After a stroke, many people are told to bend and straighten their fingers hundreds of times a day, often with nobody there to help. We want a pneumatic exercise glove for the right hand, with a small table unit that supplies its air. It must curl a hand that cannot move itself and draw it straight again, one digit or all at once, and let the thumb reach the little finger. The palm stays free to feel and hold things. If power fails or the user presses stop, the hand must go slack, even with the controller hung. The unit's face is wiped with disinfectant.

We sell online under our own brand. Each set travels as a single parcel, and leaks and loose insides are what come back to us. The maker is a plastics moulder with a cutting and sewing room. Its blow-moulding line takes no elastic grades, and hand-sealed air joints must be few.

| Item | Target or limit |
|---|---|
| Volume | 20,000 sets a year |
| Price | about €150 online, at most €45 to make |
| Hand | adult medium; fingers 20 to 23 mm apart; finger joints bend 70, 85 and 45° |
| Travel | each finger curls at least 180° in all, and opens slightly past straight |
| Resistance overcome | 0.04 N·m at any joint, to the end of the curl |
| Time to close | one digit 2 s, whole hand 10 s |
| Object held | full half-litre bottle, 0.5 kg, shared by five digits |
| Mass | glove 200 g; whole set 1.0 kg without adapter |
| Table unit | at most 190 x 165 x 70 mm |
| Supply | 5 V adapter with 5.5 x 2.1 mm barrel plug; at most 12 W |
| Push on the unit's face, or straight in on any tube port | 50 N |
| Parcel | survives a 1 m drop |

---

**What a fist asks of the glove**

A finger's joints add up to 70 + 85 + 45 = 200°. They lie about 11 mm under the cloth on the back of the finger, so a fist needs 3.49 rad x 11 mm = 38 mm more cloth than an open hand. The glove has to find that length and still push the finger round.

The other load cases are a joint that resists at the end of the curl, vacuum opening a bent finger, 0.98 N of bottle on each fingertip, 50 N on the unit, and the parcel's drop.

**Folds on the back of each digit**

The palm must stay free, so the air works on the back. A smooth bladder could curl a finger, but vacuum would only flatten it; it would not pull the finger open. A bellows lengthens under pressure and shortens under vacuum, so it does both.

The fingers are 20 to 23 mm apart and fan out, which leaves just enough room for crests of 21 mm. With roots of 10 mm the mean diameter is 15.5 mm. At 75 kPa that gives 189 mm² x 0.075 N/mm² = 14 N. The bellows' axis runs 15.5 mm over the cloth, and the cloth bends 1 mm below its face, so the lever is 16.5 mm and the gross torque 0.23 N·m. The folds and the stretching cloth take their share. I estimate 0.18 N·m net when straight and 0.05 N·m at 45°, still to be tested.

Blocks every 21.5 mm hold the bellows over the cloth, with four folds of 4 mm between two blocks. Each gap is a hinge, except the first on each long finger, which the bones of the hand keep straight: six on each long finger, five each on thumb and little finger, 28 in all. No hinge goes beyond 45°. The thumb's first two hinges swing it across the palm.

**Five air joints, not fifty-seven**

Separate bellows between the blocks would be easier to mould, but 31 of them, even with the five tips moulded shut, have 57 ends to seal. One bellows along each digit leaves five. An acetal inlet squeezes the bellows' mouth against a closed eye in the base block, from a 0.6 mm wall down to 0.45 mm, with no cement.

The other blocks cannot be closed rings, since 21 mm crests will not pass a 10 mm eye. They are ABS saddles that clip over the plain necks. Their lips stand 4.6 mm apart, because vacuum on a curled finger pulls the necks down toward the cloth.

**Where the 38 mm comes from**

A 2 mm neoprene strip under the blocks is both hinge and tension member. Between two blocks its stiffness is 42 mm² x 1 MPa / 14.5 mm = 2.9 N/mm, so 8 N stretches a long finger's six gaps by 16.6 mm. The other 22 mm is room in the pocket: a straight finger ends 16 mm behind the middle of the tip block and slides forward as it curls. Under vacuum the strip puckers, and the pocket's nose bears on the fingertip, so the finger's own bones take the thrust.

**One pump, turned round by valves**

A pump for pressure and another for vacuum would be simple, but they never run together. Two three-port valves reverse one pump for 26 g, where a second pump weighs 71 g. The cost aim decides for the valves.

Five normally open valves each shut off one digit. A sixth shuts the manifold off from the room. Without current all six open and every digit vents. The stop key has its own chip and wire and cuts the drive supply without the controller. The digits close at 75 kPa and then grip at 92. A sealed relief valve opens between 93 and 98 kPa, since the pump can reach 120 and the reversing valves and the pressure sensor are made for 100.

Once the pump runs, the largest draw is the pump at 0.8 A, six valves at 0.2 A and 0.2 A for the boards: 2.2 A, or 11 W.

**Fitting the pump under the keys**

The pump sets the height. From the table up: feet 3, floor 2.1, cradle 2.5, pump 40, air 3.05, board 1.6, light mask 6, film 0.25 and panel 1.5 make 60 mm. The floor is 2.8 mm elsewhere; a 0.7 mm recess under the cradle gives the pump 1.2 mm, and not 0.5, to shake in under a screw head of the panel board.

A silicone cradle and a cable tie hold the pump. The tie's 80 N is 115 times the pump's weight, which is meant for the parcel. The cradle's soft ears, held under two washers, carry the same load and are what the drop test must prove. The eight valves lie between ribs under a foam pad and a steel bar, so none relies on its hose.

The ports are a separate acetal block behind the front wall. With 50 N on the middle port, the web alone sees 25 N x 30 mm / 27 mm³ = 28 MPa beside it, about half of what acetal yields at.

The face is one unbroken acrylic sheet on adhesive film, with touch springs beneath, so there is no key gap for disinfectant to enter.

**Making 20,000 sets**

Case, blocks, plates, inlets and manifold are injection-moulded; the volume carries the tools. The base parts at its seam, with one slide for the port holes.

The bellows are TPU. Blowing them is closed to us, and a solid core 19.8 mm over its crests would have to leave through an 8.8 mm neck, stretching it 2.25 times. So they are injected round a soluble core. Each bellows uses up a core, and that buys the missing joints.

Linings are die-cut whole, as are the strips with their holes, and so is the orange web that runs from the index finger to the thumb. Pockets are shaped in one on a hot last, which saves sewn darts. The panel is laser-cut and the valve bar stamped. Pump, valves, sensor, hoses, displays and screws are bought.

**Hoses, leads and the order of work**

Five 4.5 mm tubes run as a flat ribbon under the wrist strap. I count 1.2 m of it in the air budget; the layout shows about half a metre. Inside, 6 mm silicone hoses join pump, valves and ports. The pressure sensor's hose arches over the drive plugs at a 10 mm radius. The lead between the boards is long enough to lay the cover beside the base with its plugs in.

The port block goes into the base first, then the valve rack, bar, pump and main board. The cover closes on posts of two heights, so it cannot go on back to front. Feet are stuck over the four case screws; service starts by peeling them off.

On the glove, backing plates go through the open cloth and the linings are bonded over them before the pockets are sewn on. Each bellows is leak-tested with its inlet, then cemented on by its blocks. A failed bellows is therefore not the user's to replace.

**Check against the brief**

- Travel: the hinges add up to 200° on every finger and allow 10° each past straight. To be tested on hands.
- Thumb to little finger: the angles needed lie within each hinge's travel. One pressure serves a whole digit, so the wearer's joints share them out. To be tested.
- 0.04 N·m at the end of the curl: estimated 0.05. To be tested.
- Closing time: estimated 1.7 s for one digit, and 7.6 s for the hand with 0.25 L of free air. To be tested.
- Bottle: missed at the worst place, the thumb's root. With the root fully bent and the rest straight, 0.98 N x 97 mm = 0.095 N·m, against 0.09 at the little finger's root and 0.07 at the thumb's if they held on at 75 kPa. The grip's 92 kPa adds 17 / 75 x 0.23 = 0.052 N·m, which makes 0.142 and 0.122. A long finger's first hinge needs 0.116 of its 0.19, before the finger's own weight. So every digit carries its share of the bottle, but the thumb and its part of the glove, an estimated 75 g at 43 mm, ask for 0.032 N·m more when their weight pulls the same way: 0.127 in all, 0.005 too much. Before release the thumb's first hinge must give at least that much more; whether softer folds or a higher axis can do it has to be worked out, and the model doesn't have it. For the whole hand the grip takes 0.25 L x 17 / 75 = 0.057 L more air, at about 0.9 L a minute an estimated 4 s after closing.
- Mass: estimated 170 g for the glove and 0.9 kg in all. To be weighed.
- Unit: met, 170 x 149 x 60 mm over the port barbs.
- Supply: 11 W of the 12 with the pump running, but not shown at its start. A motor starts at several times its running current, and the limit leaves 0.2 A. The firmware must ramp the pump up by PWM, apart from the valves' pull-in; the starting current is then to be tested.
- 50 N: met at the ports; to be tested on the face.
- Slack hand at power loss or stop: met by the valves' rest positions and the separate stop wire; venting is to be tested on every set.
- Wiping: to be tested. The face has no openings, but a 0.4 mm groove runs round the sheet, and alcohol can craze acrylic, first at a laser-cut edge, so the sheet must be annealed after cutting.
- Parcel drop: to be tested.
- Price: not costed. The single pump, the five air joints and the whole cuttings serve it, but parts, soluble cores, sewing and assembly must be priced against the €45 before release.

Weak spots still open: the folds' life is unproven and needs a cycle test, run at the grip's 92 kPa, which is 23% more than closing puts on them. Bent folds buckle at an estimated 64 kPa of vacuum, close to the pump's 60, so the controller is to stop at 50; its firmware is still to be written. The pump's 120 kPa must be proved on a sample. In a full fist the ring finger's pocket leans on the little finger's folds. The cycle test must include this rubbing; if it wears the folds, the little finger's blocks must move outward.

design.py (build123d, millimetres) builds the pieces and their assembly, and ends with product, the parts list, where each made piece names the folder of its shop programs. Its other words: bodies: what moves as one, the first standing still; joins: how the copies of a body hold; joints: a tree, each at 0 in the pose drawn; cables: drawn only; order: each copy with the way it comes from, and how far; show: about six seconds of the product at work; stands: false if it is held, hung or bolted down; mounted: what a wall, door or bench holds; slings: cloth or cord fast to two bodies; in_place: wound, tied or threaded where it sits; yearly: how many are made in a year; spec: the ratings, loads, sizes and flows of such a product; drives: what moves each axis; tools: tool points with their payload. Part 1 of 3:

FILE: design.py
"""Pneumatic hand rehabilitation glove, right hand, with its five-channel table unit."""

import functools
import itertools
import math

from build123d import *


# ---- Actuators. A block's frame: origin in the middle of its foot, x toward the fingertip, z away from the skin.
BLOCK_L, BLOCK_W, TIP_BLOCK_L, PITCH = 7, 18, 11, 21.5
AXIS_H = 15.5  # of the bellows over the cloth
DRAFT, LEAD_IN, BLOCK_EDGE_R = 1, 0.3, 0.4
FOLDS, FOLD_PITCH, CREST_D, CREST_R = 4, 4, 21, 1  # V folds between two blocks
ROOT_D, ROOT_R = 10, 0.4  # of the folds, and of the plain neck under each block
BELLOWS_T = 0.6  # for TPU of 85 Shore A, 20 MPa
FOLD_X = (PITCH - FOLDS * FOLD_PITCH) / 2  # where a neck ends and the folds begin
KNOB_D, KNOB_L, KNOB_R = 14, 3, 1.2  # a bellows' closed end
SEAT_D, DISH_D, THROAT_W = ROOT_D, 16, 7  # a block's seat for the neck, the dish before it, and the way in
LIP_GAP = 4.5  # the way in narrows to two lips, which keep the neck seated when vacuum pulls a curled bellows toward the cloth
FLANGE_D, FLANGE_T, INLET_GRIP, INLET_CATCH = 12, 1.2, 0.3, 0.5  # the inlet's plug and its barb are so much wider than the neck's bore
FLANGE_SEAT_D = FLANGE_D + 1.4  # leaves room for the vestige of the gate on the flange's rim
MOUTH_X = FLANGE_T - BLOCK_L / 2  # a bellows' open end
BARB_L, BARB_SHANK, BARB_CREST, BARB_WAY = 6, 0.55, 0.95, 1.85  # shank and crest widen a tube's bore by these shares of its wall
STUD_D, STUD_PITCH = 3, 12  # a stud's shoulder, which passes the cloth
PEG_D, PEG_L, PEG_HOLE_L, PEG_PLAY = 2.2, 5, 9, 0.1  # its peg, cemented into a block's leg
PLATE_L, PLATE_W, PLATE_T = 9, 16, 1.2

# ---- Cloth: neoprene faced with stretch knit, and a lining of soft spacer knit. Both are listed as fabric
# The wearer's joints lie 11 under the strip's middle, so a fist takes 38 more cloth. A straight finger ends 16 short of the
# tip block's middle, and slides 22 on into the pocket's nose; the strip (42 mm2, 1 MPa) gives the other 16 under 8 N.
# Vacuum shortens each gap by 4, which puckers the strip and draws the nose onto the fingertip: the finger's bones then bear the pull.
CLOTH, TAPE, LINING_T = 2, 1, 1.5
PLATE_Z = -0.6 * CLOTH  # the studs' shoulders keep the cloth squeezed by 40%
FINGER_W, THUMB_W = 21, 26
LINING_W, LINING_END = FINGER_W - 2 * CLOTH - 0.2, PLATE_L / 2 + 2.5  # it fits between a pocket's sides
TONGUE_L, TONGUE_R = 17, 5  # past the middle of the tip block
HEM_L = 5.6  # of the wrap past the middle of its last block, up to the seam with the strip
POCKET_L, THUMB_POCKET_L = 52, 45  # from its mouth to the tip block
POCKET_DEPTH, POCKET_FULL, KEEL_W = 17, 2.6, 4  # under the strip; how full its section is (2 is an ellipse); the flat between its flanks
NOSE_R = 48  # the palm side rises to the tongue in one arc
SLIT_L, SLIT_W, SLIT_X = 14, 2.4, -1.5 * PITCH
STRIP_ROOM = 2  # beside each finger strip, in the wrap's edge

# ---- Hand. Its frame: origin under the middle finger's first block, x to the fingers, y to the thumb, z out of the back.
HAND = Pos(155.5, 74, 81) * Rot(-7, -9.5, 5.5) * Location(Plane((0, 0, 0), (0, 0, 1), (1, 0, 0)))
BACK = Location()
INDEX_SIDE = BACK * Pos(0, 10.5) * Rot(Z=3) * Rot(X=-1)
RING_SIDE = BACK * Pos(0, -10) * Rot(Z=-6) * Rot(X=1)
LITTLE_SIDE = RING_SIDE * Pos(0, -20) * Rot(Z=-6) * Rot(X=2)
THUMB_SIDE = Pos(-27, 49, -17.5) * Rot(Z=16) * Rot(Y=41) * Rot(X=-66)  # turned so that the thumb bends across the palm
THUMB_SEAT, LITTLE_SEAT = THUMB_SIDE * Pos(4), LITTLE_SIDE * Pos(2, -12) * Rot(Z=-3)
BACK_SIDES, BACK_ROLLS = [LITTLE_SIDE, RING_SIDE, BACK, INDEX_SIDE, THUMB_SIDE], [15, 15, 15, 12]  # and the radius of each roll between two
# From beside little finger and thumb the cloth curls round to the palm. Each roll: the flat before it, its radius and its turn
HEEL_ROLLS, BALL_ROLLS, NUB_ROLLS = [(9, 8, 82), (2, 34.5, 94)], [(13.5, 16, 120)], [(13.5, 45, 40)]
WRIST = Plane((-30, 5, -23), (-0.2, 1, 0), (1, 0.2, -0.36))  # seam between wrap and cuff
# Patterns on the thumb's side, from the thumb's first block, as (along the thumb, toward the palm, corner radius)
SEAM = [(18.5, -56), (33, -16), (36, 12), (37, 21)]  # between the black wrap and the orange web
NUB = [(42, 29, 10), (44, 38, 4), (54, 36, 4), (53, 26, 4), (66, 20, 20), (73, THUMB_W / 2, 15)]
WEB_EDGE = [(56, -THUMB_W / 2, 15), (43, -47, 30), (54, -72, 40), (71, -89), (66, -95)]
GUSSET_Y = -27  # beside the thumb's middle line: from here on the web goes with the thumb
# The open palm's edges run up to the thumb and taper to the little finger. Each is seen from so many degrees round its digit,
# and is given from that digit's first block as (along it, across it, corner radius)
BALL_VIEW, BALL_EDGE = 55, [(41, 12.5), (20, 18, 40), (6, 28, 30), (-10, 35)]
HEEL_VIEW, HEEL_EDGE = 105, [(53, 4), (45, -1.5, 20), (16, -10, 60), (-10, -35, 60), (-42, -52)]

# ---- Wrist. Its frame lies in the seam: x to the thumb, y out of the back
CUFF_L, CUFF_LAP = 40, CLOTH + TAPE
WRIST_OVAL, WRIST_FLAT, WRIST_AT = (25, 27), 22, (-2, 5)  # the cuff's lower edge: half axes, the flat under tubes and tongue, and its middle
CUFF_FACES = [-92, -68, -44, -21, 0, 21, 45, 68, 91, 115, 139, 163, 184, 205, 226, 247, 268]  # where its sides face, in degrees from the thumb's
LAP_FROM = -21  # from here back the cuff's inner end dives under its tongue
FLAT_MIN = 0.5  # between two rolls
# The strap's free sides: where each faces, and how far out it lies at the seam and at the cuff's lower edge; then the cuff's sides that it lies on
STRAP_SIDES, STRAP_ON = [(2, 60, 47), (25, 66, 55), (58, 63, 58)], [-21]
TAIL_SIDES, TAIL_ON = [(58, 61, 56), (92, 52.5, 47), (122, 63, 45), (155, 70, 44)], [184, 205, 226, 268]
STRAP_W, STRAP_TOP = 31, Plane((0, 0, 2), (1, 0, 0.04), (-0.04, 0, 1))
TAIL_W, TAIL_TOP = 28, Plane((0, 0, -3), (1, 0, 0.22), (-0.22, 0, 1))
CUFF_START, CUFF_END, STRAP_END, TAIL_END = -15, 25, -4, 9  # along their sides
PATCH_L, PATCH_W = 23, 15
THREAD, STITCH, STITCHES = 0.5, 3, 9
FINE = 10  # steps to a stitch, in which an edge is followed
TOPSTITCH = 2.5  # the second row on a pocket, under its seam
OVERLOCK_D = 1.2  # the bead of thread on the web's free edges
BINDING_W, BINDING_T = 5, 0.6  # the folded tape on the black ones

# ---- Tubes
TUBE_D, TUBE_BORE = 6, 3.5  # the hoses in the unit
RIBBON_D, RIBBON_BORE, RIBBON_PITCH = 4.5, 3, 4.6
RIBBON = [((204, 36, 6), (0.25, -0.95, -0.2)), ((192, -10, RIBBON_D / 2), (-0.55, -0.83, 0)), ((75, -163, RIBBON_D / 2), (-0.8, -0.6, 0)), ((-3, -135, 12), (0.04, 1, 0.08)), ((-1, -104, 14), (0.04, 1, 0))]

# Each digit: the seat of its first block, its width, the last block that stands behind its strip, and for each gap between
# two blocks its hinge and travel, or None where the bones of the hand keep the gap straight.
# A finger's hinges add up to the wearer's 70, 85 and 45 degrees. The thumb's root and ball swing it across the palm, and its other hinges
# share the wearer's 50 and 70 evenly
BACK_BEND = 10  # vacuum draws each hinge so far past straight
FINGER_GAPS = [None, ("knuckle a", 20), ("knuckle b", 25), ("knuckle c", 25), ("middle a", 40), ("middle b", 45), ("end", 45)]
DIGITS = {
    "thumb": (THUMB_SEAT, THUMB_W, 2, [("root", 40), ("ball", 25), ("knuckle", 40), ("end a", 40), ("end b", 40)]),
    "index": (INDEX_SIDE * Pos(-8, 12) * Rot(Z=3), FINGER_W, 1, FINGER_GAPS),
    "middle": (BACK, FINGER_W, 1, FINGER_GAPS),
    "ring": (RING_SIDE * Pos(-10, -11.5) * Rot(Z=-3), FINGER_W, 1, FINGER_GAPS),
    "little": (LITTLE_SEAT, FINGER_W, 0, [("root", 35), ("knuckle a", 35), ("knuckle b", 40), ("middle", 45), ("end", 45)]),
}
TIPS = {digit: len(gaps) for digit, (*_, gaps) in DIGITS.items()}  # the number of each digit's last block
HEMS = {digit: hem for digit, (_, _, hem, _) in DIGITS.items()}
# Air, in bar: what closes a digit, what it then grips with, the most that the relief valve allows, and what the pump gives when shut.
# Then what a hinge gives at the first of these, in N m at so many degrees, net of its folds and of the strip's stretch
WORKING_BAR, GRIP_BAR, RELIEF_BAR, PUMP_BAR = 0.75, 0.92, 0.98, 1.2
HINGE_TORQUE = {0: 0.18, 20: 0.14, 25: 0.12, 35: 0.09, 40: 0.07, 45: 0.05}
GRIP_TORQUE = 0.23 * (GRIP_BAR / WORKING_BAR - 1)  # what the grip adds at every hinge; 0.23 is the gross torque at the working pressure
OPENING_TORQUE = 0.13  # of a straight hinge under 0.5 bar of vacuum; a bent one gives more
PINCH = {"thumb": (1, 1, 4, 17, 30), "index": (16, 23, 23, 36, 28, 14), "middle": (17, 6, 6, 6, 17, 27), "ring": (6, 6, 6, 17, 17, 27), "little": (8, 12, 6, 6, 6)}
OPPOSITION = {"thumb": (28, 21, 21, 17, 12), "little": (28, 28, 29, 28, 26)}  # thumb and little finger meet

# ---- Table unit. Origin under its middle; the ports face -y.
CASE_L, CASE_W, CASE_R, WALL = 170, 142, 22, 2.8
FOOT_D, FOOT_H = 12, 3
SEAM_Z, SHOULDER_Z, TOP_Z = 22, 30, 60
BASE_TAPER, BASE_EDGE_R, LIP_H = 4.5, 4, 2
FLOOR_Z = FOOT_H + WALL
PANEL_L, PANEL_W, PANEL_R, PANEL_T, PANEL_Y, RIM = 130, 90, 14, 1.5, 6, 3.5
FILM_T = 0.25
DECK_Z = TOP_Z - PANEL_T - FILM_T
CASE_SCREWS = [(x * 68, y * 54) for x in (-1, 1) for y in (-1, 1)]
SCREW_D, SCREW_L, SMALL_SCREW_D, SMALL_SCREW_L = 2.9, 8, 2.2, 6  # thread-forming, two diameters deep
EAR_T, EAR_REACH = 2, 3.5  # under a screw's head, and past its middle
PILOT_L = 11.5  # of the deepest screw hole in the base
POSTS = [(x, y, 32 if y > 0 else 29) for x, y in CASE_SCREWS]  # meet the base's towers; turned round, the cover stands 3 proud
VENTS = [(-44, -46), (20, 24)]  # slots in the floor
PORT_PITCH, PORT_Y, PORT_Z = 11.5, -64.5, 14
COLLAR_D, COLLAR_L = 9, 7.5
PORT_PLATE, PORT_WEB, PORT_EAR_X = (57, 2, 11), 9, 33
CHANNELS = len(DIGITS)

# Panel, from its middle
WINDOWS = {"time": (36, 7, 24, 11.5), "strength": (28.5, -10, 9, 10.5), "speed": (43.5, -10, 9, 10.5)}  # x, y, length, width
LIT_KEYS = [(-45, 8.5), (-34, 22), (-21, 25), (-8, 22), (6, 17.5), (-19, -25.5)]  # the five digits, and start in the palm
POWER_KEY = (6, -25.5)
KEYS = LIT_KEYS + [(x, -25.5) for x in (-44, 28.5, 43.5)] + [(x, 24.5) for x in (28.5, 43.5)] + [POWER_KEY]
LAMPS = LIT_KEYS + [(-19 + 7.5 * k, -13) for k in (-1, 0, 1)]
LAMP_D, SPRING_D, SPRING_WIRE = 3, 8, 0.4
MASK_T, MASK_L, MASK_W, MASK_WALL = 6, 106, 70, 1.1
BOARD_T = 1.6
PANEL_BOARD_L, PANEL_BOARD_W, PANEL_BOARD_Z = 126, 80, DECK_Z - MASK_T - BOARD_T
PANEL_SCREWS = [(x * 58, y * 35) for x in (-1, 1) for y in (-1, 1)]
PANEL_LINK = (20, 35.5)  # socket under the panel board

# Valves, manifold, pump and main board
VALVE_W, VALVE_H, COIL_L, HEAD_L, VALVE_PITCH, VENT_D, VENT_L = 11, 13, 20, 8, 13, 3, 4
VALVE_X = [-63 + VALVE_PITCH * k for k in range(CHANNELS + 3)]  # suction, pressure, release, then one for each digit
VALVE_Y, VALVE_Z = -6, FLOOR_Z + VALVE_H / 2  # the front of their heads, and their axis
PAD_L, PAD_W, PAD_T = 103, 8, 3
BAR_Y, BAR_Z, BAR_W, BAR_T = VALVE_Y - HEAD_L - 8, FLOOR_Z + VALVE_H + PAD_T - 1, 10, 1.9  # it squeezes the pad by a third
RACK_X = (VALVE_X[0] - 10, VALVE_X[-1] + 10)  # screws of the valve bar and of the manifold
MANIFOLD_Y, MANIFOLD_L, MANIFOLD_D, MANIFOLD_H, MANIFOLD_WALL = VALVE_Y + 2 * BARB_L + 1, 100, 8, 10, 1.6
MANIFOLD_X, LID_Y = sum(RACK_X) / 2, MANIFOLD_Y + MANIFOLD_D
PUMP_L, PUMP_W, PUMP_H, PUMP_BARB_END, PUMP_BARB_PITCH, PUMP_TAG = 51, 24.3, 40, 30.7, 10, 4
PUMP_TAG_PITCH, VALVE_TAG_PITCH, VALVE_TAG, WIRE_D = 18, 8.5, 3.5, 1.1
SENSOR_HOSE, SENSOR_PIPE, SENSOR_BORE = (5, 2.5), 3, 1  # the hose's outside and bore, and the plain pipes that it is stretched over
CRADLE_WALL, CRADLE_H, CRADLE_EAR, CRADLE_EAR_W = 2.5, 12, 5, 11
CRADLE_L = PUMP_L + PUMP_TAG + 0.5  # inside
CRADLE_Z, CRADLE_PLAY = FLOOR_Z - 0.7, 0.4  # it stands in a recess of the floor, with this play all round
WASHER_D, WASHER_HOLE, WASHER_T = 9, 3.2, 0.8  # ISO 7093 M3
TIE_W, TIE_T, TIE_HEAD, TIE_Y = 2.5, 1, (3.6, 4.7, 5), 33  # cable tie 2.5 x 160, and its place along the pump
PUMP_AT = (57, -36, CRADLE_Z + CRADLE_WALL)  # it shakes 1.2 mm clear of the panel board's screw, and 1.9 of the cover
CRADLE_SCREWS = (-CRADLE_WALL - CRADLE_EAR, PUMP_L + PUMP_TAG + CRADLE_WALL + CRADLE_EAR - 0.5)  # along the pump
MAIN_L, MAIN_W, MAIN_AT = 108, 35, (0, 47, FLOOR_Z + 4)
MAIN_SCREWS = [(x * 50, y * 13.5) for x in (-1, 1) for y in (-1, 1)]
DRIVE_SOCKETS = [(-41 + 10 * k, -13.5) for k in range(len(VALVE_X) + 1)]  # valves, then the pump
MAIN_LINK, SENSOR_AT, JACK_X, JACK_Y = (18, 13), (38, 4), -32, 4.3
PH_PITCH, PH_W, PH_H, LINK_PINS = 2, 4.5, 6, 7  # JST PH
DC_SOCKET_PIN, DC_SOCKET_MOUTH, DC_SOCKET_DEEP, DC_SOCKET_AXIS = 2, 6.4, 9.5, 6.5  # barrel socket 5.5 x 2.1
DC_SOCKET_WIDE, DC_SOCKET_HIGH, DC_SOCKET_LEN, DC_SOCKET_FRONT = 9, 11, 14.5, 13.7
JACK_Z = MAIN_AT[2] + BOARD_T + DC_SOCKET_AXIS
PLUG_D, LEAD_D, FERRITE_D, FERRITE_L, FERRITE_Y, LEAD_END_Y = 10, 3.5, 14, 30, 165, 205
PLUG_WAY, SHUT_OFF = 13, 5  # through base and cover, for plugs up to 12 across, and the lean of its sides

UP = (Align.CENTER, Align.CENTER, Align.MIN)
FRONT, REAR = Rot(X=90), Rot(X=-90)  # turn z toward -y and toward +y


# ======== Glove: frames and cloth surfaces
def seats(digit):
    """The frames of a digit's blocks on the hand, from the wrist to the tip."""
    return [DIGITS[digit][0] * Pos(k * PITCH) for k in range(TIPS[digit] + 1)]


def spot(frame, x=0, y=0, z=0):
    return (frame * Pos(x, y, z)).position


def prism(plane, corners, depth):
    """A knife: an outline of (u, v, corner radius) on a plane, drawn out along its normal."""
    face = Face(Wire.make_polygon([c[:2] for c in corners]))
    for u, v, radius in (c for c in corners if c[2:] and c[2]):
        face = face.fillet_2d(radius, [face.vertices().sort_by_distance((u, v, 0))[0]])
    return Solid.extrude(plane * face, plane.z_dir * depth)


def beyond(frame, width):
    """All that lies ahead of a frame, over a width."""
    return frame * Pos(0, -width / 2, -12) * Solid.make_box(120, width, 40)


def draped(sides, rolls, low, high, reach):
    """The outer face of a cloth that lies on one plane after another, rolled over each corner, between two end planes."""
    ends = lambda axis: [axis.intersect(low), axis.intersect(high)]
    faces, lines = [], []
    for a, b, radius in zip(sides, sides[1:], rolls):
        axis = a.offset(-radius).intersect(b.offset(-radius))
        start, end = ends(axis)
        turn, normal = a.z_dir.get_angle(b.z_dir), a.z_dir.cross(b.z_dir).normalized()
        hub = Plane((start + end) / 2, (a.z_dir + b.z_dir) * -radius, normal).offset(-150)
        roll = Face.extrude(Edge.make_circle(abs(radius), hub, 180 - turn / 2, 180 + turn / 2), normal * 300)
        faces.append(roll.split(low, Keep.TOP).split(high, Keep.BOTTOM))
        lines += [ends(Axis(start + side.z_dir * radius, axis.direction)) for side in (a, b)]
    hems = []
    for side, line, other, width in ((sides[0], lines[0], lines[1], reach[0]), (sides[-1], lines[-1], lines[-2], reach[1])):
        out = side.z_dir.cross(line[1] - line[0]).normalized()
        hems.append(ends(Axis(line[0] + out * math.copysign(width, out.dot(line[0] - other[0])), line[1] - line[0])))
    lines = [hems[0], *lines, hems[1]]
    faces += [Face(Wire.make_polygon([*p, *q[::-1]])) for p, q in zip(lines[::2], lines[1::2])]
    return Shell(faces)


def shifted(face, depth):
    """The matrix that moves a flat or rolled face along its own normals."""
    point = face.position_at(0.5, 0.5)
    move = face.normal_at(point) * depth
    if face.geom_type == GeomType.PLANE:
        return Matrix([[float(i == j) for j in range(3)] + [shift] for i, shift in enumerate(move)])
    centre, way = face.axis_of_rotation.position, face.axis_of_rotation.direction
    arm = point - centre - way * way.dot(point - centre)
    grow, a = move.dot(arm) / arm.dot(arm), tuple(way)
    fixed = (centre - way * way.dot(centre)) * -grow
    return Matrix([[(i == j) * (1 + grow) - grow * a[i] * a[j] for j in range(3)] + [shift] for i, shift in enumerate(fixed)])


def cloth(skin, thickness, inside):
    """Gives a trimmed face its thickness, toward a point, with its cut edges square."""
    faces = Shell(skin.faces()).faces()
    widest = faces.sort_by(SortBy.AREA)[-1]
    depth = thickness * math.copysign(1, widest.normal_at(widest.center()).dot(Vector(inside) - widest.center()))
    edges, walls = [edge for face in faces for edge in face.edges()], []
    for face in faces:
        matrix = shifted(face, depth)
        walls += [face, face.transform_geometry(matrix)]
        for edge in (e for e in face.edges() if sum(e.is_same(other) for other in edges) == 1):
            walls.append(Face.make_surface_from_curves(edge.transform_geometry(Matrix()), edge.transform_geometry(matrix)))
    return Solid(Shell(walls))


def stud_holes(frames):
    """Places of the holes that the backing plates' studs pass."""
    return [frame * Pos(0, way * STUD_PITCH / 2) for frame in frames for way in (1, -1)]


# ======== Glove: actuators
def bellows_line(gaps, inset=0):
    """A bellows' wall, this far under its outer face, from its mouth to the middle of its knob:
    x along it from the base block's middle, y the radius."""
    hollow, round_, neck = ROOT_R + inset, CREST_R - inset, ROOT_D / 2 - inset
    root, crest = Vector(-FOLD_PITCH / 2, ROOT_D / 2 + ROOT_R), Vector(0, CREST_D / 2 - CREST_R)
    flank = math.degrees(math.atan2(crest.Y - root.Y, FOLD_PITCH / 2) + math.asin((hollow + round_) / (crest - root).length))
    with BuildLine() as one_fold:
        rise = CenterArc(root, hollow, -90, flank)
        top = CenterArc(crest, round_, 90 - flank, 2 * flank)
        fall = CenterArc(root + Vector(FOLD_PITCH, 0), hollow, -90 - flank, flank)
        Line(rise @ 1, top @ 1)
        Line(top @ 0, fall @ 0)
    near, far, rim = FOLD_X + inset, FOLD_X + KNOB_L - inset, KNOB_D / 2 - inset
    with BuildLine() as knob:
        Line((-FOLD_X, neck), (near, neck))
        FilletPolyline((near, neck), (near, rim), (far, rim), (far, 0), radius=KNOB_R - inset)
    folds = [Pos(gap * PITCH + FOLD_X + (k + 0.5) * FOLD_PITCH) * edge for gap in range(gaps) for k in range(FOLDS) for edge in one_fold.edges()]
    necks = [Edge.make_line((max(gap * PITCH - FOLD_X, MOUTH_X), neck), (gap * PITCH + FOLD_X, neck)) for gap in range(gaps)]
    return [*necks, *folds, *(Pos(gaps * PITCH) * edge for edge in knob.edges())]


def make_bellows(gaps):
    """A digit's bellows, moulded in one: an open mouth, four V folds in each gap, a plain neck under each block, and a closed knob."""
    walls, end = bellows_line(gaps) + bellows_line(gaps, BELLOWS_T), gaps * PITCH + FOLD_X + KNOB_L
    with BuildPart() as bellows:
        with BuildSketch():
            with BuildLine():
                add(walls)
                Line((MOUTH_X, ROOT_D / 2), (MOUTH_X, ROOT_D / 2 - BELLOWS_T))
                Line((end, 0), (end - BELLOWS_T, 0))
            make_face()
        revolve(axis=Axis.X)
    return bellows.part


def bellows_span(gaps, gap):
    """What lies of a bellows over one gap, with the block behind it at the origin.
    The bellows stays whole; it is listed span by span so that each follows its own hinge"""
    bellows = Pos(-gap * PITCH) * make_bellows(gaps)
    with BuildPart() as length:
        add(bellows)
        if gap:
            split(bisect_by=Plane.YZ, keep=Keep.TOP)
        if gap < gaps - 1:
            split(bisect_by=Plane.YZ.offset(PITCH), keep=Keep.BOTTOM)
    return length.part


def turned(*corners):
    """A solid of revolution about z, from corners as (z, radius)."""
    return Solid.revolve(Face(Wire.make_polygon([(r, 0, z) for z, r in corners])), 360, Axis.Z)


def barb(bore=TUBE_BORE, outside=TUBE_D):
    """A barbed nipple along z for a tube of these diameters. Its root is sunk in the wall that carries it"""
    wall = (outside - bore) / 2
    crest, shank, tip, waist = (bore + BARB_CREST * wall) / 2, (bore + BARB_SHANK * wall) / 2, bore / 2 + 0.1, 0.7 * BARB_L
    return turned((-0.5, 0), (-0.5, crest), (0, crest), (waist, shank), (waist, crest), (waist + 0.3, crest), (BARB_L, tip), (BARB_L, 0))


def barb_bore(depth, flare=0.01):
    """Its bore, from the tip to this depth under the origin. It widens inward."""
    narrow, length = BARB_WAY / 2, BARB_L + depth
    return turned((-depth, 0), (-depth, narrow + flare * length), (BARB_L, narrow), (BARB_L, 0))


def ridged(width, high, depth):
    """A slab from y = 0 to this depth, whose front face falls away from the parting plane z = 0 by the draft."""
    lean = high / 2 * math.tan(math.radians(DRAFT))
    section = [(0, 0), (lean, high / 2), (depth, high / 2), (depth, -high / 2), (lean, -high / 2)]
    return Solid.extrude(Face(Wire.make_polygon([(-width / 2, y, z) for y, z in section])), (width, 0, 0))


def arch():
    """A block, seen along the finger: a saddle whose throat tapers to two round lips under the neck that it clips over."""
    lip_z = AXIS_H - math.sqrt(SEAT_D**2 - LIP_GAP**2) / 2
    with BuildSketch(Plane.YZ) as outline:
        Rectangle(BLOCK_W, AXIS_H, align=(Align.CENTER, Align.MIN))
        with Locations((0, AXIS_H)):
            Circle(BLOCK_W / 2)
            Circle(SEAT_D / 2, mode=Mode.SUBTRACT)
        Polygon((-THROAT_W / 2, 0), (THROAT_W / 2, 0), (LIP_GAP / 2, lip_z), (-LIP_GAP / 2, lip_z), align=None, mode=Mode.SUBTRACT)
        chamfer(outline.vertices().sort_by_distance((0, 0))[:2], 2 * LEAD_IN)
        fillet(outline.vertices().sort_by_distance((0, lip_z))[:2], BLOCK_EDGE_R)
    return outline.sketch


AIR_WAY = Pos(Z=AXIS_H) * Rot(Y=90)  # z runs along the bellows, toward the fingertip
INLET = Pos(-BLOCK_L / 2, 0, AXIS_H) * Rot(Y=-90)  # the inlet's place in a base block
BEHIND = Rot(Z=180)  # turns what lies on a block's front face to its rear face
INLET_L = BLOCK_L + 2  # from the flange's face to the plug's tip


def dish():
    """The hollow in a block's face, on which the first fold bears"""
    return AIR_WAY * turned((BLOCK_L / 2, 0), (BLOCK_L / 2, DISH_D / 2), (FOLD_X, SEAT_D / 2 + LEAD_IN), (FOLD_X, 0))


def peg_holes():
    """A blind hole in each leg"""
    mouth = (PEG_D + PEG_PLAY) / 2
    return [place * Solid.make_cone(mouth + 0.03, mouth - 0.05, PEG_HOLE_L) for place in stud_holes([Location()])]


def knob_slot():
    """In a tip block, open to its foot: the slot that holds the bellows' knob both ways"""
    with BuildPart() as slot:
        with BuildSketch(Plane.XY.offset(AXIS_H)), Locations((FOLD_X + KNOB_L / 2, 0)):
            Rectangle(KNOB_L, KNOB_D + 0.2)
        extrude(amount=-AXIS_H, taper=-DRAFT / 2)
        with Locations(AIR_WAY * Pos(Z=FOLD_X)):
            Cylinder(KNOB_D / 2 + 0.1, KNOB_L, align=UP)
    return slot.part


def arch_edges(face):
    """The outer edges of a block's face, but for those on the cloth."""
    return face.outer_wire().edges().filter_by(lambda edge: abs((edge @ 0.5).Y) > 0.45 * BLOCK_W or (edge @ 0.5).Z > AXIS_H + 0.45 * BLOCK_W)


def make_block():
    """A saddle that clips over a neck of the bellows and holds it over the cloth. No air touches it."""
    outline, hollows = arch(), [dish(), BEHIND * dish(), *peg_holes()]
    with BuildPart() as block:
        extrude(outline, BLOCK_L / 2, both=True, taper=DRAFT)
        for end in (0, -1):
            fillet(arch_edges(block.faces().sort_by(Axis.X)[end]), BLOCK_EDGE_R)
        add(hollows, mode=Mode.SUBTRACT)
    return block.part


def closed_arch():
    """An end block, seen from its closed side."""
    with BuildSketch(Plane.YZ) as outline:
        Rectangle(BLOCK_W, AXIS_H, align=(Align.CENTER, Align.MIN))
        with Locations((0, AXIS_H)):
            Circle(BLOCK_W / 2)
    return outline.sketch


def tip_throat():
    """Seat and throat of a tip block, from the knob's slot out through its rear face"""
    opening = Pos(FOLD_X) * (closed_arch() - arch())
    return extrude(opening, FOLD_X + BLOCK_L / 2, dir=(-1, 0, 0), taper=-DRAFT / 2)


def make_tip_block():
    """A saddle with a closed front, which clips over the bellows' last neck and its knob."""
    outline, hollows = closed_arch(), [tip_throat(), knob_slot(), BEHIND * dish(), *peg_holes()]
    with BuildPart() as block:
        extrude(outline, BLOCK_L / 2, dir=(-1, 0, 0), taper=DRAFT)
        extrude(outline, TIP_BLOCK_L - BLOCK_L / 2, dir=(1, 0, 0), taper=DRAFT)
        fillet(arch_edges(block.faces().sort_by(Axis.X)[-1]), 1.5)
        fillet(arch_edges(block.faces().sort_by(Axis.X)[0]), BLOCK_EDGE_R)
        for hollow in hollows:
            add(hollow, mode=Mode.SUBTRACT)
    return block.part


def foot_hollow():
    """Cores out a base block between its legs"""
    with BuildPart() as hollow:
        with BuildSketch():
            Rectangle(BLOCK_L - 3, THROAT_W - 0.4)
        extrude(amount=AXIS_H - FLANGE_SEAT_D / 2 - 1.2, taper=DRAFT)
    return hollow.part


def make_base_block():
    """A closed eye round the bellows' mouth, against which the inlet squeezes the neck."""
    seat, flange, lean = SEAT_D / 2, FLANGE_SEAT_D / 2, FOLD_X * math.tan(math.radians(DRAFT / 2))
    eye = turned((-BLOCK_L / 2, 0), (-BLOCK_L / 2, flange + lean), (MOUTH_X, flange), (MOUTH_X, seat + lean), (0, seat), (FOLD_X - LEAD_IN, seat + lean), (FOLD_X, seat + LEAD_IN), (FOLD_X, 0))
    outline, hollows = closed_arch(), [dish(), AIR_WAY * eye, foot_hollow(), *peg_holes()]
    with BuildPart() as block:
        extrude(outline, BLOCK_L / 2, both=True, taper=DRAFT)
        for end in (0, -1):
            fillet(arch_edges(block.faces().sort_by(Axis.X)[end]), BLOCK_EDGE_R)
        for hollow in hollows:
            add(hollow, mode=Mode.SUBTRACT)
    return block.part


def inlet_bore():
    """The air way through an inlet, wide in its plug"""
    wide, narrow = ROOT_D / 2 - BELLOWS_T - 1.2, BARB_WAY / 2
    return turned((-INLET_L, 0), (-INLET_L, wide + 0.1), (-2 * FLANGE_T, wide), (-FLANGE_T, narrow + 0.07), (BARB_L, narrow), (BARB_L, 0))


def make_inlet():
    """A digit's only air joint. Its plug squeezes the bellows' mouth by a quarter of the wall, and its low barb passes the neck in the eye and catches behind it"""
    bore = ROOT_D / 2 - BELLOWS_T
    grip, catch, nipple, way = bore + INLET_GRIP / 2, bore + INLET_CATCH / 2, barb(RIBBON_BORE, RIBBON_D), inlet_bore()
    with BuildPart() as inlet:
        with BuildSketch(Plane.XZ):
            Polygon((0, 0), (0, -INLET_L), (bore - LEAD_IN, -INLET_L), (catch, -BLOCK_L), (grip, 0.4 - BLOCK_L), (grip, -FLANGE_T), (FLANGE_D / 2, -FLANGE_T), (FLANGE_D / 2, 0), align=None)
        revolve(axis=Axis.Z)
        add(nipple)
        add(way, mode=Mode.SUBTRACT)
    return inlet.part


def make_backing_plate():
    """Lies between cloth and lining. Its two studs pass the cloth and are cemented into a block's legs, which seat on their shoulders"""
    with BuildPart() as plate:
        with BuildSketch(Plane.YZ), Locations((0, PLATE_Z - PLATE_T / 2)):
            RectangleRounded(PLATE_W, PLATE_T, 0.4)
        extrude(amount=PLATE_L / 2, both=True, taper=DRAFT / 2)
        with BuildSketch():
            RectangleRounded(PLATE_L, PLATE_W + 0.2, 2)
        extrude(amount=-2 * CLOTH, mode=Mode.INTERSECT)
        with GridLocations(0, STUD_PITCH, 1, 2):
            Cylinder(STUD_D / 2, PLATE_T / 2 - PLATE_Z, align=(Align.CENTER, Align.CENTER, Align.MAX))
            Cylinder(PEG_D / 2, PEG_L, align=UP)
        chamfer(plate.edges().group_by(Axis.Z)[-1], LEAD_IN)
    return plate.part


# ======== Glove: cloth
def make_strip(width, gaps):
    """A finger's strip, its hinge and its tension member: one cutting with no cross seam, from the wrap to the round tongue.
    The tip block stands at the origin."""
    with BuildPart() as strip:
        with BuildSketch() as flat:
            with Locations((TONGUE_L, 0)):
                Rectangle(gaps * PITCH - HEM_L + TONGUE_L, width, align=(Align.MAX, Align.CENTER))
            fillet(flat.vertices().group_by(Axis.X)[-1], TONGUE_R)
            with GridLocations(PITCH, STUD_PITCH, gaps, 2, align=(Align.MAX, Align.CENTER)):
                Circle(STUD_D / 2, mode=Mode.SUBTRACT)
        extrude(amount=-CLOTH)
    return strip.part


def make_lining(gaps):
    """A digit's lining: one soft band, heat-bonded over all its plates and over the seam at the strip's root. The tip block stands at the origin"""
    with BuildPart() as lining:
        with BuildSketch(Plane.XY.offset(-CLOTH)), Locations((LINING_END, 0)):
            RectangleRounded(gaps * PITCH + 2 * LINING_END, LINING_W, 3, align=(Align.MAX, Align.CENTER))
        extrude(amount=-LINING_T)
    return lining.part


def span(band, back):
    """What lies of a strip or lining under one gap, this many gaps back from the tip, with the block ahead of it at the origin.
    The band stays whole; it is listed span by span so that each follows its own hinge"""
    with BuildPart() as length:
        add(Pos(back * PITCH) * band)
        if back:
            split(bisect_by=Plane.YZ, keep=Keep.BOTTOM)
        split(bisect_by=Plane.YZ.offset(-PITCH), keep=Keep.TOP)
    return length.part


def pocket_level(width, depth, inset=0):
    """A pocket, or what lies this far inside it, at a depth under the strip: its half width, the x of its nose, and the nose's corner radius."""
    flank = (1 - (depth / (POCKET_DEPTH - inset)) ** POCKET_FULL) ** (1 / POCKET_FULL)
    rise = lambda radius, down: math.sqrt(max(radius**2 - (NOSE_R - POCKET_DEPTH + down) ** 2, 0))
    half = KEEL_W / 2 + ((width - KEEL_W) / 2 - inset) * flank
    return half, TONGUE_L - rise(NOSE_R, 0) + rise(NOSE_R - inset, depth), KEEL_W / 4 + (TONGUE_R - inset - KEEL_W / 4) * flank


def pocket_body(width, length, inset=0):
    """A pocket's outer body, or with an inset the last that it is shaped on. It hangs from the strip's underside."""
    with BuildPart() as body:
        for angle in range(0, 91, 10):
            depth = (POCKET_DEPTH - inset) * math.sin(math.radians(angle))
            half, nose, corner = pocket_level(width, depth, inset)
            with BuildSketch(Plane.XY.offset(-CLOTH - depth)) as level, Locations((nose, 0)):
                Rectangle(length + nose, 2 * half, align=(Align.MAX, Align.CENTER))
                fillet(level.vertices().group_by(Axis.X)[-1], corner)
        loft()
    return body.part


def slit_outline():
    """The slit over a finger's crease, as it gapes."""
    with BuildSketch() as slit:
        with BuildLine():
            for way in (1, -1):
                ThreePointArc((0, -SLIT_L / 2), (way * SLIT_W / 2, 0), (0, SLIT_L / 2))
        make_face()
    return slit.sketch


def make_pocket(width, length, slit):
    """A smooth sleeve in one piece, round at its mouth and flat and broad at its nose; it puckers when the digit bends."""
    body, room, opening = pocket_body(width, length), pocket_body(width, length + 1, CLOTH), Pos(SLIT_X, 0, -POCKET_DEPTH / 2) * slit_outline()
    with BuildPart() as pocket:
        add(body)
        add(room, mode=Mode.SUBTRACT)
        if slit:
            extrude(opening, POCKET_DEPTH, dir=(0, 0, -1), mode=Mode.SUBTRACT)
    return pocket.part


def curled(seat, rolls, way):
    """The planes that follow one another as the cloth curls away from a seat, toward its +y (1) or -y (-1)."""
    sides = [seat]
    for flat, radius, turn in rolls:
        sides.append(sides[-1] * Pos(0, way * flat, -radius) * Rot(X=-way * turn) * Pos(Z=radius))
    return sides[1:]


IN_HAND, KNUCKLE_X, THUMB_END = (0, 5, -25), PITCH + HEM_L + 0.5, TIPS["thumb"] * PITCH + TONGUE_L
THUMB_VIEW = Plane(THUMB_SEAT).offset(5)
WEB_KNIFE = prism(THUMB_VIEW, [*SEAM, *NUB, (THUMB_END, THUMB_W / 2, TONGUE_R), (THUMB_END, -THUMB_W / 2, TONGUE_R), *WEB_EDGE], -30)
SEAM_KNIFE = prism(THUMB_VIEW, [*SEAM, (SEAM[-1][0], 90), (250, 90), (250, -200), (120, -200)], -50)
BALL_KNIFE = prism(Plane(THUMB_SEAT * Rot(X=-BALL_VIEW)).offset(30), [*BALL_EDGE, (BALL_EDGE[-1][0], 60), (BALL_EDGE[0][0], 60)], -40)
LITTLE_KNIFE = LITTLE_SEAT * Pos(HEM_L, -40, -60) * Solid.make_box(80, 40, 80)
HEEL_KNIFE = prism(Plane(LITTLE_SEAT * Rot(X=HEEL_VIEW)).offset(30), [*HEEL_EDGE, (-70, HEEL_EDGE[-1][1]), (-70, -90), (200, -90), (200, HEEL_EDGE[0][1])], -50)


@functools.cache
def hand_skin():
    """The outer face of the cloth round the hand, from the wrist on."""
    sides = [*curled(LITTLE_SEAT, HEEL_ROLLS, -1)[::-1], *BACK_SIDES, *curled(THUMB_SEAT, BALL_ROLLS, 1)]
    rolls = [*(roll[1] for roll in HEEL_ROLLS[::-1]), *BACK_ROLLS, *(roll[1] for roll in BALL_ROLLS)]
    return draped([Plane(side) for side in sides], rolls, WRIST, WRIST.offset(150), (3, 3))


@functools.cache
def black_skin():
    """What is black of it: all behind the web and the fingers' strips, less the open palm."""
    skin = hand_skin() - SEAM_KNIFE - BALL_KNIFE - HEEL_KNIFE
    skin -= Pos(KNUCKLE_X, -38, -12) * Solid.make_box(150, 75, 40)
    for digit, aside in (("index", -STRIP_ROOM), ("middle", 0), ("ring", 0), ("little", STRIP_ROOM + 0.2)):
        skin -= beyond(seats(digit)[HEMS[digit]] * Pos(HEM_L, aside), FINGER_W + 2 * STRIP_ROOM + 0.4)
    return skin.shells().sort_by_distance((0, 0, 0))[0]


def make_wrap():
    """The black back and sides of the hand, open over the palm. It bends with the thumb's root."""
    body = cloth(black_skin() - LITTLE_KNIFE, CLOTH, IN_HAND)
    with BuildPart() as wrap:
        add(body)
        with Locations(*stud_holes([frame for digit in DIGITS for frame in seats(digit)[:min(HEMS[digit], 1) + 1]])):
            Cylinder(STUD_D / 2, 3 * CLOTH, mode=Mode.SUBTRACT)
    return wrap.part


def make_little_gusset():
    """Carries the wrap's edge up to the little finger, and folds as that curls."""
    body = cloth(Compound(black_skin().intersect(LITTLE_KNIFE)), CLOTH, IN_HAND)
    with BuildPart() as gusset:
        add(body)
    return gusset.part


@functools.cache
def web_skin():
    sides = [Plane(side) for side in (INDEX_SIDE, THUMB_SIDE, *curled(THUMB_SEAT, NUB_ROLLS, 1))]
    skin = draped(sides, [BACK_ROLLS[-1], NUB_ROLLS[0][1]], WRIST, WRIST.offset(150), (15, 10))
    return Compound(skin.intersect(WEB_KNIFE)) - seats("index")[1] * Pos(0, FINGER_W / 2 - 40, -20) * Solid.make_box(120, 40, 40)


def make_web():
    """One orange cutting, from the index finger's pocket round the web to the thumb's tongue."""
    body = cloth(web_skin(), CLOTH, IN_HAND)
    with BuildPart() as web:
        add(body)
        with Locations(*stud_holes(seats("thumb")[HEMS["thumb"]:])):
            Cylinder(STUD_D / 2, 3 * CLOTH, mode=Mode.SUBTRACT)
    return web.part


def across(frame):
    return Plane(frame * Rot(Y=90))


# The stretches of the web, each between planes that face into it
THUMB_CUTS, TAIL_CUT, GUSSET_CUT = [across(seat) for seat in seats("thumb")], across(seats("index")[3] * Pos(-3)), Plane(THUMB_SEAT * Pos(0, GUSSET_Y) * REAR)
HEM_CUT = THUMB_CUTS[HEMS["thumb"]].offset(HEM_L)
WEB_STRETCHES = {
    "tail": [-GUSSET_CUT, TAIL_CUT], "web": [-GUSSET_CUT, -TAIL_CUT], "gusset": [GUSSET_CUT, -HEM_CUT],
    "root": [GUSSET_CUT, HEM_CUT, -THUMB_CUTS[-3]], "strip": [GUSSET_CUT, THUMB_CUTS[-3], -THUMB_CUTS[-2]], "tongue": [THUMB_CUTS[-2]],
}


def web_stretch(web, name):
    """The web stays whole; it is listed in stretches so that each follows its own hinges"""
    with BuildPart() as stretch:
        add(web)
        for cut in WEB_STRETCHES[name]:
            split(bisect_by=cut, keep=Keep.TOP)
    return stretch.part


# ======== Glove: wrist
CUFF_LOW, IN_WRIST = Plane.XY.offset(-CUFF_L), (0, 0, -15)


@functools.cache
def wrist_seam():
    """Points along the wrap's lower edge, in the wrist's frame."""
    edges = (Location(WRIST).inverse() * hand_skin()).edges().filter_by(lambda edge: abs((edge @ 0.5).Z) < 0.01)
    return [edge @ (k / 20) for edge in edges for k in range(21)]


def cuff_side(angle, lift=0):
    """A side of the cuff, or of what lies this far over it: where it faces, and how far out it lies at the seam and at the lower edge."""
    if angle == CUFF_FACES[0]:
        return angle, *cuff_side(CUFF_FACES[-1], lift - CUFF_LAP)[1:]
    way = Vector(1, 0).rotate(Axis.Z, angle)
    seam = [point for point in wrist_seam() if (point.X > 0) == (angle < 90)]
    oval = way.dot(Vector(WRIST_AT)) + math.hypot(WRIST_OVAL[0] * way.X, WRIST_OVAL[1] * way.Y) + abs(way.X) * WRIST_FLAT / 2
    dive = CUFF_LAP * max(LAP_FROM - angle, 0) / (LAP_FROM - CUFF_FACES[0])
    return angle, max(way.dot(point) for point in seam) + lift, oval - dive + lift


def wrist_side(side, down=0):
    """The plane of one side of the wrist; x runs round it, and its origin lies this far under the seam."""
    angle, top, bottom = side
    cos, sin, lean = math.cos(math.radians(angle)), math.sin(math.radians(angle)), (bottom - top) / CUFF_L
    return Plane((cos * (top + lean * down), sin * (top + lean * down), -down), (-sin, cos, 0), (cos, sin, lean))


def band(sides, low, high, reach, end_roll):
    """The outer face of a band round the wrist. Each roll is as wide as the sides next to it leave room for, and takes end_roll of the first and last."""
    planes = [wrist_side(side) for side in sides]
    corners = [a.intersect(b) for a, b in zip(planes, planes[1:])]
    apart = lambda a, b: min((a.intersect(end) - b.position).cross(b.direction).length for end in (low, high))
    room = [end_roll, *(0.48 * (min(apart(a, b), apart(b, a)) - FLAT_MIN) for a, b in zip(corners, corners[1:])), end_roll]
    rolls = [min(room[k:k + 2]) / math.tan(math.radians(a.z_dir.get_angle(b.z_dir) / 2)) for k, (a, b) in enumerate(zip(planes, planes[1:]))]
    return draped(planes, rolls, low, high, reach)


def round_end(plane, width):
    """A knife that rounds a band's end at the plane's origin; the band lies toward -x."""
    half, radius = width / 2, width / 2 - 3
    return prism(plane.offset(-0.5), [(-width, half + 3), (0, half - 2, radius), (0, 2 - half, radius), (-width, -half - 3), (-width, -width), (60, -width), (60, width), (-width, width)], 1)


STRAP_WAY = [*(cuff_side(angle, CUFF_LAP) for angle in STRAP_ON), *STRAP_SIDES]
TAIL_WAY = [*TAIL_SIDES, *(cuff_side(angle, CUFF_LAP) for angle in TAIL_ON)]
CUFF_TIP = Location(wrist_side(cuff_side(CUFF_FACES[-1]), CUFF_L / 2)) * Pos(CUFF_END)
STRAP_TIP = Location(wrist_side(STRAP_WAY[0], 12)) * Pos(STRAP_END) * Rot(Z=180)
TAIL_TIP = Location(wrist_side(TAIL_WAY[-1], 17)) * Pos(TAIL_END) * Rot(Z=12)
PATCHES = [tip * Pos(-PATCH_L / 2 - 6) for tip in (STRAP_TIP, TAIL_TIP, CUFF_TIP)]


@functools.cache
def cuff_skin():
    inner_tip = Location(wrist_side(cuff_side(CUFF_FACES[0]), CUFF_L / 2)) * Pos(CUFF_START) * Rot(Z=180)
    skin = band([cuff_side(angle) for angle in CUFF_FACES], CUFF_LOW, Plane.XY, (50, 60), 5)
    for tip in (inner_tip, CUFF_TIP):
        end, *rest = sorted(skin.faces(), key=lambda face: face.distance_to(tip.position))
        skin = Shell([*(end - round_end(Plane(tip), CUFF_L)).faces(), *rest])
    return skin


def make_cuff():
    """Goes round the wrist; its tongue laps over the palm side."""
    body = cloth(cuff_skin(), CLOTH, IN_WRIST)
    with BuildPart() as cuff:
        add(body)
    return cuff.part


def free_edge(skin, free, start):
    """The longest stretch of a cloth's edge that lies free, from its end nearer to a point: points a stitch apart, each with the face's normal."""
    faces = Shell(skin.faces()).faces()
    edges = [edge for face in faces for edge in face.edges()]
    line = Wire.combine([e for e in edges if sum(e.is_same(other) for other in edges) == 1], tol=0.001).sort_by(SortBy.LENGTH)[-1]
    count = round(FINE * line.length / STITCH)
    stretch = max((list(run) for is_free, run in itertools.groupby(2 * line.positions([k / count for k in range(count)]), free) if is_free), key=len)
    stitches = round(len(stretch) / FINE)
    stretch = [stretch[round(k * (len(stretch) - 1) / stitches)] for k in range(stitches + 1)]
    if (stretch[0] - start).length > (stretch[-1] - start).length:
        stretch.reverse()
    return [(point, min(faces, key=lambda face: face.distance_to(point)).normal_at(point)) for point in stretch]


def cut_by(knife):
    """Tells whether a point lies on a knife's cut."""
    cut = knife.shell()
    return lambda point: cut.distance_to(point) < 0.01


def headings(points):
    return [(points[min(k + 1, len(points) - 1)] - points[max(k - 1, 0)]).normalized() for k in range(len(points))]

def folded_tape(edge):
    """Elastic tape, folded round a cloth's edge, which runs with the cloth on its left."""
    points, normals = zip(*edge)
    with BuildSketch() as fold:
        with Locations((BINDING_W / 2 - BINDING_T, -CLOTH / 2)):
            RectangleRounded(BINDING_W, CLOTH + 2 * BINDING_T, 2 * BINDING_T)
        Rectangle(BINDING_W, CLOTH, align=(Align.MIN, Align.MAX), mode=Mode.SUBTRACT)
    sections = []
    for point, normal, way in zip(points, normals, headings(points)):
        out = normal * math.copysign(1, normal.dot(point - WRIST.origin))
        sections.append(Plane(point, out.cross(way), way) * fold.sketch.face())
    with BuildPart() as tape:
        loft(sections, clean=False)
    return tape.part


def make_binding():
    """One run round the black edges: from the thumb down the palm, round the cuff's inner end, the wrist and the tongue, and up toward the little finger."""
    ball = free_edge(black_skin(), cut_by(BALL_KNIFE), seats("thumb")[-1].position)
    heel = free_edge(black_skin() - LITTLE_KNIFE, cut_by(HEEL_KNIFE), WRIST.origin)
    first, last = (WRIST.to_local_coords(point) for point, _ in (ball[-1], heel[0]))
    unsewn = lambda p: p.Z < -0.01 or p.Y < 0 and last.X + STITCH < p.X < first.X - STITCH
    cuff = [station(Location(WRIST), *point, way=normal) for point, normal in free_edge(cuff_skin(), unsewn, first)]
    return folded_tape([*ball, *cuff, *heel])


def make_binding_end():
    """The same tape's end, along the little finger's gusset"""
    skin = Compound(black_skin().intersect(LITTLE_KNIFE))
    return folded_tape(free_edge(skin, cut_by(HEEL_KNIFE), WRIST.origin))


def make_strap():
    """Gathers the tubes at the wrist. Its hook patch clings to the cuff at the thumb's side."""
    body = cloth(band(STRAP_WAY, STRAP_TOP.offset(-STRAP_W), STRAP_TOP, (40, 14), 5) - round_end(Plane(STRAP_TIP), STRAP_W + 2), CLOTH, IN_WRIST)
    with BuildPart() as strap:
        add(body)
    return strap.part


def make_strap_tail():
    """Sewn under the strap; it passes round the little finger's side and hooks on over the tongue."""
    body = cloth(band(TAIL_WAY, TAIL_TOP.offset(-TAIL_W), TAIL_TOP, (5, 60), 5) - round_end(Plane(TAIL_TIP), TAIL_W), CLOTH, IN_WRIST)
    with BuildPart() as tail:
        add(body)
    return tail.part


def make_hook_patch():
    with BuildPart() as patch:
        with BuildSketch(Plane.XY.offset(-CLOTH)):
            RectangleRounded(PATCH_L, PATCH_W, 2)
        extrude(amount=-TAPE)
    return patch.part


def make_zigzag():
    """A zigzag seam, along x."""
    with BuildPart() as seam:
        with BuildSketch():
            peaks = [((k - STITCHES) * STITCH / 2, (k % 2 - 0.5) * STITCH) for k in range(2 * STITCHES + 1)]
            Polygon(*((x, y - THREAD) for x, y in peaks), *((x, y + THREAD) for x, y in peaks[::-1]), align=None)
        extrude(amount=THREAD)
    return seam.part


def make_box_stitch():
    """The seam round a hook patch."""
    with BuildPart() as seam:
        with BuildSketch():
            RectangleRounded(PATCH_L - 1, PATCH_W - 1, 1.5)
            offset(amount=-THREAD, mode=Mode.SUBTRACT)
        extrude(amount=THREAD)
    return seam.part


# ======== Tubes and hoses
def make_hose(*stations, size=(TUBE_D, TUBE_BORE)):
    """A length of tube through (point, heading) stations, with two tangent arcs from each to the next."""
    stations = [(Vector(point), Vector(way).normalized()) for point, way in stations]
    with BuildPart() as hose:
        with BuildLine():
            for (a, u), (b, v) in zip(stations, stations[1:]):
                chord = b - a
                if max(chord.get_angle(u), chord.get_angle(v)) < 0.01:
                    Line(a, b)
                    continue
                handle = chord.dot(chord) / (chord.dot(u + v) + math.sqrt(chord.dot(u + v) ** 2 + 2 * (1 - u.dot(v)) * chord.dot(chord)))
                middle = (a + b + (u - v) * handle) / 2
                add([Edge.make_tangent_arc(a, u, middle), Edge.make_tangent_arc(middle, chord - (u + v) * handle, b)])
        with BuildSketch(Plane(stations[0][0], z_dir=stations[0][1])):
            Circle(size[0] / 2)
            Circle(size[1] / 2, mode=Mode.SUBTRACT)
        sweep()
    return hose.part


def station(frame, *point, way=(0, 0, 1)):
    """A point and a heading, given in a frame."""
    here = spot(frame, *point)
    return here, spot(frame * Pos(*point), *way) - here


def make_tube(digit):
    """One tube of the ribbon, from a base block's barb to its port."""
    lane = 2 - list(DIGITS).index(digit)
    inlet, wrist, port = HAND * seats(digit)[0] * INLET, HAND * Location(WRIST), lane * PORT_PITCH
    way = [station(inlet, 0, 0, run) for run in (0.3, BARB_L)]
    if digit == "thumb":
        way.append(station(wrist, 40, 30, -13, way=(-0.75, 0.45, -0.45)))
    way.append(station(wrist, 7 + lane * RIBBON_PITCH, 40.5, -45 if digit == "little" else -40, way=(0, 0, -1)))
    for middle, heading in RIBBON:
        way.append((Vector(middle) + Vector(heading[1], -heading[0]).normalized() * lane * RIBBON_PITCH, heading))
    return make_hose(*way, *(((port, PORT_Y - COLLAR_L - run, PORT_Z), (0, 1, 0)) for run in (BARB_L + 1, 0.3)), size=(RIBBON_D, RIBBON_BORE))


# ======== Unit: case
def tray(inset):
    """The base's outer body, or what lies this far inside it."""
    with BuildPart() as body:
        for z, back in ((FOOT_H + inset, BASE_TAPER + 0.75 * inset), (SEAM_Z - LIP_H, inset + 0.05), (SEAM_Z, inset)):
            with BuildSketch(Plane.XY.offset(z)):
                RectangleRounded(CASE_L - 2 * back, CASE_W - 2 * back, CASE_R - back)
        loft(ruled=True)
        fillet(body.faces().sort_by(Axis.Z)[0].edges(), BASE_EDGE_R - inset)
    return body.part


def dome(inset):
    """The cover's outer body, or what lies this far inside it: a skirt, four slopes and the top."""
    with BuildPart() as body:
        for z, back in ((SEAM_Z, inset), (SHOULDER_Z - 0.3 * inset, inset + 0.2)):
            with BuildSketch(Plane.XY.offset(z)):
                RectangleRounded(CASE_L - 2 * back, CASE_W - 2 * back, CASE_R - back)
        rim = RIM - 0.3 * inset
        with BuildSketch(Plane.XY.offset(TOP_Z - 1.5 * inset)), Locations((0, PANEL_Y)):
            RectangleRounded(PANEL_L + 2 * rim, PANEL_W + 2 * rim, PANEL_R + rim)
        loft(ruled=True)
        fillet(body.edges().filter_by_position(Axis.Z, SHOULDER_Z - 1, SHOULDER_Z + 0.1), 2)
        fillet(body.faces().sort_by(Axis.Z)[-1].edges(), 3.5 - 0.6 * inset)
    return body.part


def rim_line(inset):
    with BuildSketch(Plane.XY.offset(SEAM_Z)) as line:
        RectangleRounded(CASE_L - 2 * inset, CASE_W - 2 * inset, CASE_R - inset)
    return line.sketch


def boss(height, screw):
    """A screw boss with draft, whose face lies at the origin and which reaches down by this height."""
    return Pos(Z=-height) * Solid.make_cone(1.05 * screw + height * math.tan(math.radians(0.6)), 1.05 * screw, height)


def pilot(depth, screw):
    """Its cored hole, with a lead-in."""
    r = 0.4 * screw
    return Solid.revolve(Face(Wire.make_polygon([(0, 0, 0), (r + 0.4, 0, 0), (r, 0, -0.4), (r - 0.009 * depth, 0, -depth), (0, 0, -depth)])), 360, Axis.Z)


def screw_wells():
    """The hollows under the base in which the case screws sit, and the blind ones that core the valve bar's tall bosses"""
    wells = [Pos(x, y, FOOT_H) * Solid.make_cone(3.8, 3.3, z - EAR_T - FOOT_H) for x, y, z in POSTS]
    return wells + [Pos(x, BAR_Y, FOOT_H) * Solid.make_cone(1.6, 1.4, BAR_Z - PILOT_L - 1.5 - FOOT_H) for x in RACK_X]


def port_holes(reach):
    """The five ports' holes in the front wall."""
    return [Pos(k * PORT_PITCH, PORT_Y + 1, PORT_Z) * FRONT * Solid.make_cylinder(COLLAR_D / 2 + 0.2, reach) for k in range(-2, 3)]


def plug_notch(way, reach=1):
    """The way for the power plug, out to this far behind the rear wall: its part in the base (-1) or in the cover (1), open to the seam"""
    half, seam, floor = PLUG_WAY / 2, SEAM_Z - JACK_Z, way * (PLUG_WAY / 2 + 0.5)
    mouth, radius = seam - way * 2 * LIP_H, 4 if way < 0 else 1.5
    wide = half + abs(mouth - floor) * math.tan(math.radians(SHUT_OFF))
    corners = [(-wide, mouth), (-half, floor, radius), (half, floor, radius), (wide, mouth)]
    return prism(Plane((MAIN_AT[0] + JACK_X, CASE_W / 2 + reach, JACK_Z), (1, 0, 0), (0, -1, 0)), corners, reach + 7)


# Where the screw bosses in the base end, under what they hold
PORT_SCREWS = [(way * PORT_EAR_X, PORT_Y + PORT_WEB / 2, PORT_Z - EAR_T / 2) for way in (-1, 1)]
BAR_SCREWS = [(x, BAR_Y, BAR_Z) for x in RACK_X]
MANIFOLD_SCREWS = [(x, MANIFOLD_Y + MANIFOLD_D / 2, VALVE_Z - EAR_T / 2) for x in RACK_X]
PUMP_SCREWS = [(PUMP_AT[0], PUMP_AT[1] + y, CRADLE_Z + CRADLE_H - 0.2 * EAR_T) for y in CRADLE_SCREWS]  # the washer seats on the boss, and squeezes the ear by 20%
BOARD_SCREWS = [(MAIN_AT[0] + x, MAIN_AT[1] + y, MAIN_AT[2]) for x, y in MAIN_SCREWS]


def make_base():
    body, room, lip, mouth = tray(0), tray(WALL), rim_line(WALL / 2 + 0.1), rim_line(WALL)
    openings = [*port_holes(10), plug_notch(-1)]
    with BuildPart() as base:
        add(body)
        add(room, mode=Mode.SUBTRACT)
        extrude(lip - mouth, LIP_H, dir=(0, 0, 1))
        # Recess for the cradle and its tie, and ribs under its ears
        rim = CRADLE_WALL + CRADLE_PLAY
        with BuildSketch(Plane((*PUMP_AT[:2], CRADLE_Z))):
            with Locations((0, CRADLE_L / 2)):
                RectangleRounded(PUMP_W + 2 * rim, CRADLE_L + 2 * rim, rim)
            with Locations((0, TIE_Y)):
                RectangleRounded(PUMP_W + 2 * (rim + TIE_T + CRADLE_PLAY), 3 * TIE_W, TIE_T)
        extrude(amount=FLOOR_Z - CRADLE_Z, taper=-DRAFT, mode=Mode.SUBTRACT)
        with BuildSketch(Plane.XY.offset(FLOOR_Z)), Locations(*(place[:2] for place in PUMP_SCREWS)):
            Rectangle(CRADLE_EAR_W, 1.5)
        extrude(amount=CRADLE_Z + CRADLE_H - EAR_T - FLOOR_Z, taper=DRAFT / 2)
        for places, screw in ((PORT_SCREWS + BAR_SCREWS + MANIFOLD_SCREWS + PUMP_SCREWS, SCREW_D), (BOARD_SCREWS, SMALL_SCREW_D)):
            add([Pos(place) * boss(place[2] - FLOOR_Z + 0.5, screw) for place in places])
            add([Pos(place) * pilot(min(place[2] - FOOT_H - 1.4, PILOT_L), screw) for place in places], mode=Mode.SUBTRACT)
        # Ribs between the valves, and stops behind them
        with BuildSketch(Plane.XY.offset(FLOOR_Z)):
            with Locations((MANIFOLD_X, VALVE_Y - HEAD_L - COIL_L / 2)), GridLocations(VALVE_PITCH, 0, len(VALVE_X) + 1, 1):
                Rectangle(VALVE_PITCH - VALVE_W - 0.4, COIL_L - 2)
            with Locations(*((x, VALVE_Y - HEAD_L - COIL_L - 1) for x in VALVE_X)):
                Rectangle(8, 1.6)
        extrude(amount=3, taper=DRAFT)
        # Towers for the case screws
        for x, y, z in POSTS:
            with Locations((x, y, FLOOR_Z - 0.5)):
                Cone(5.4, 4.9, z - FLOOR_Z + 0.5, align=UP)
        add(screw_wells(), mode=Mode.SUBTRACT)
        with Locations(*POSTS):
            Hole(SCREW_D / 2 + 0.15, 2 * EAR_T)
        # Slots for air under the filter and the muffler, and for sound by the buzzer
        with BuildSketch(Plane.XY.offset(FOOT_H)), Locations(*VENTS), GridLocations(5, 0, 7, 1):
            SlotOverall(12, 2, rotation=90)
        extrude(amount=WALL, mode=Mode.SUBTRACT)
        add(openings, mode=Mode.SUBTRACT)
    return base.part
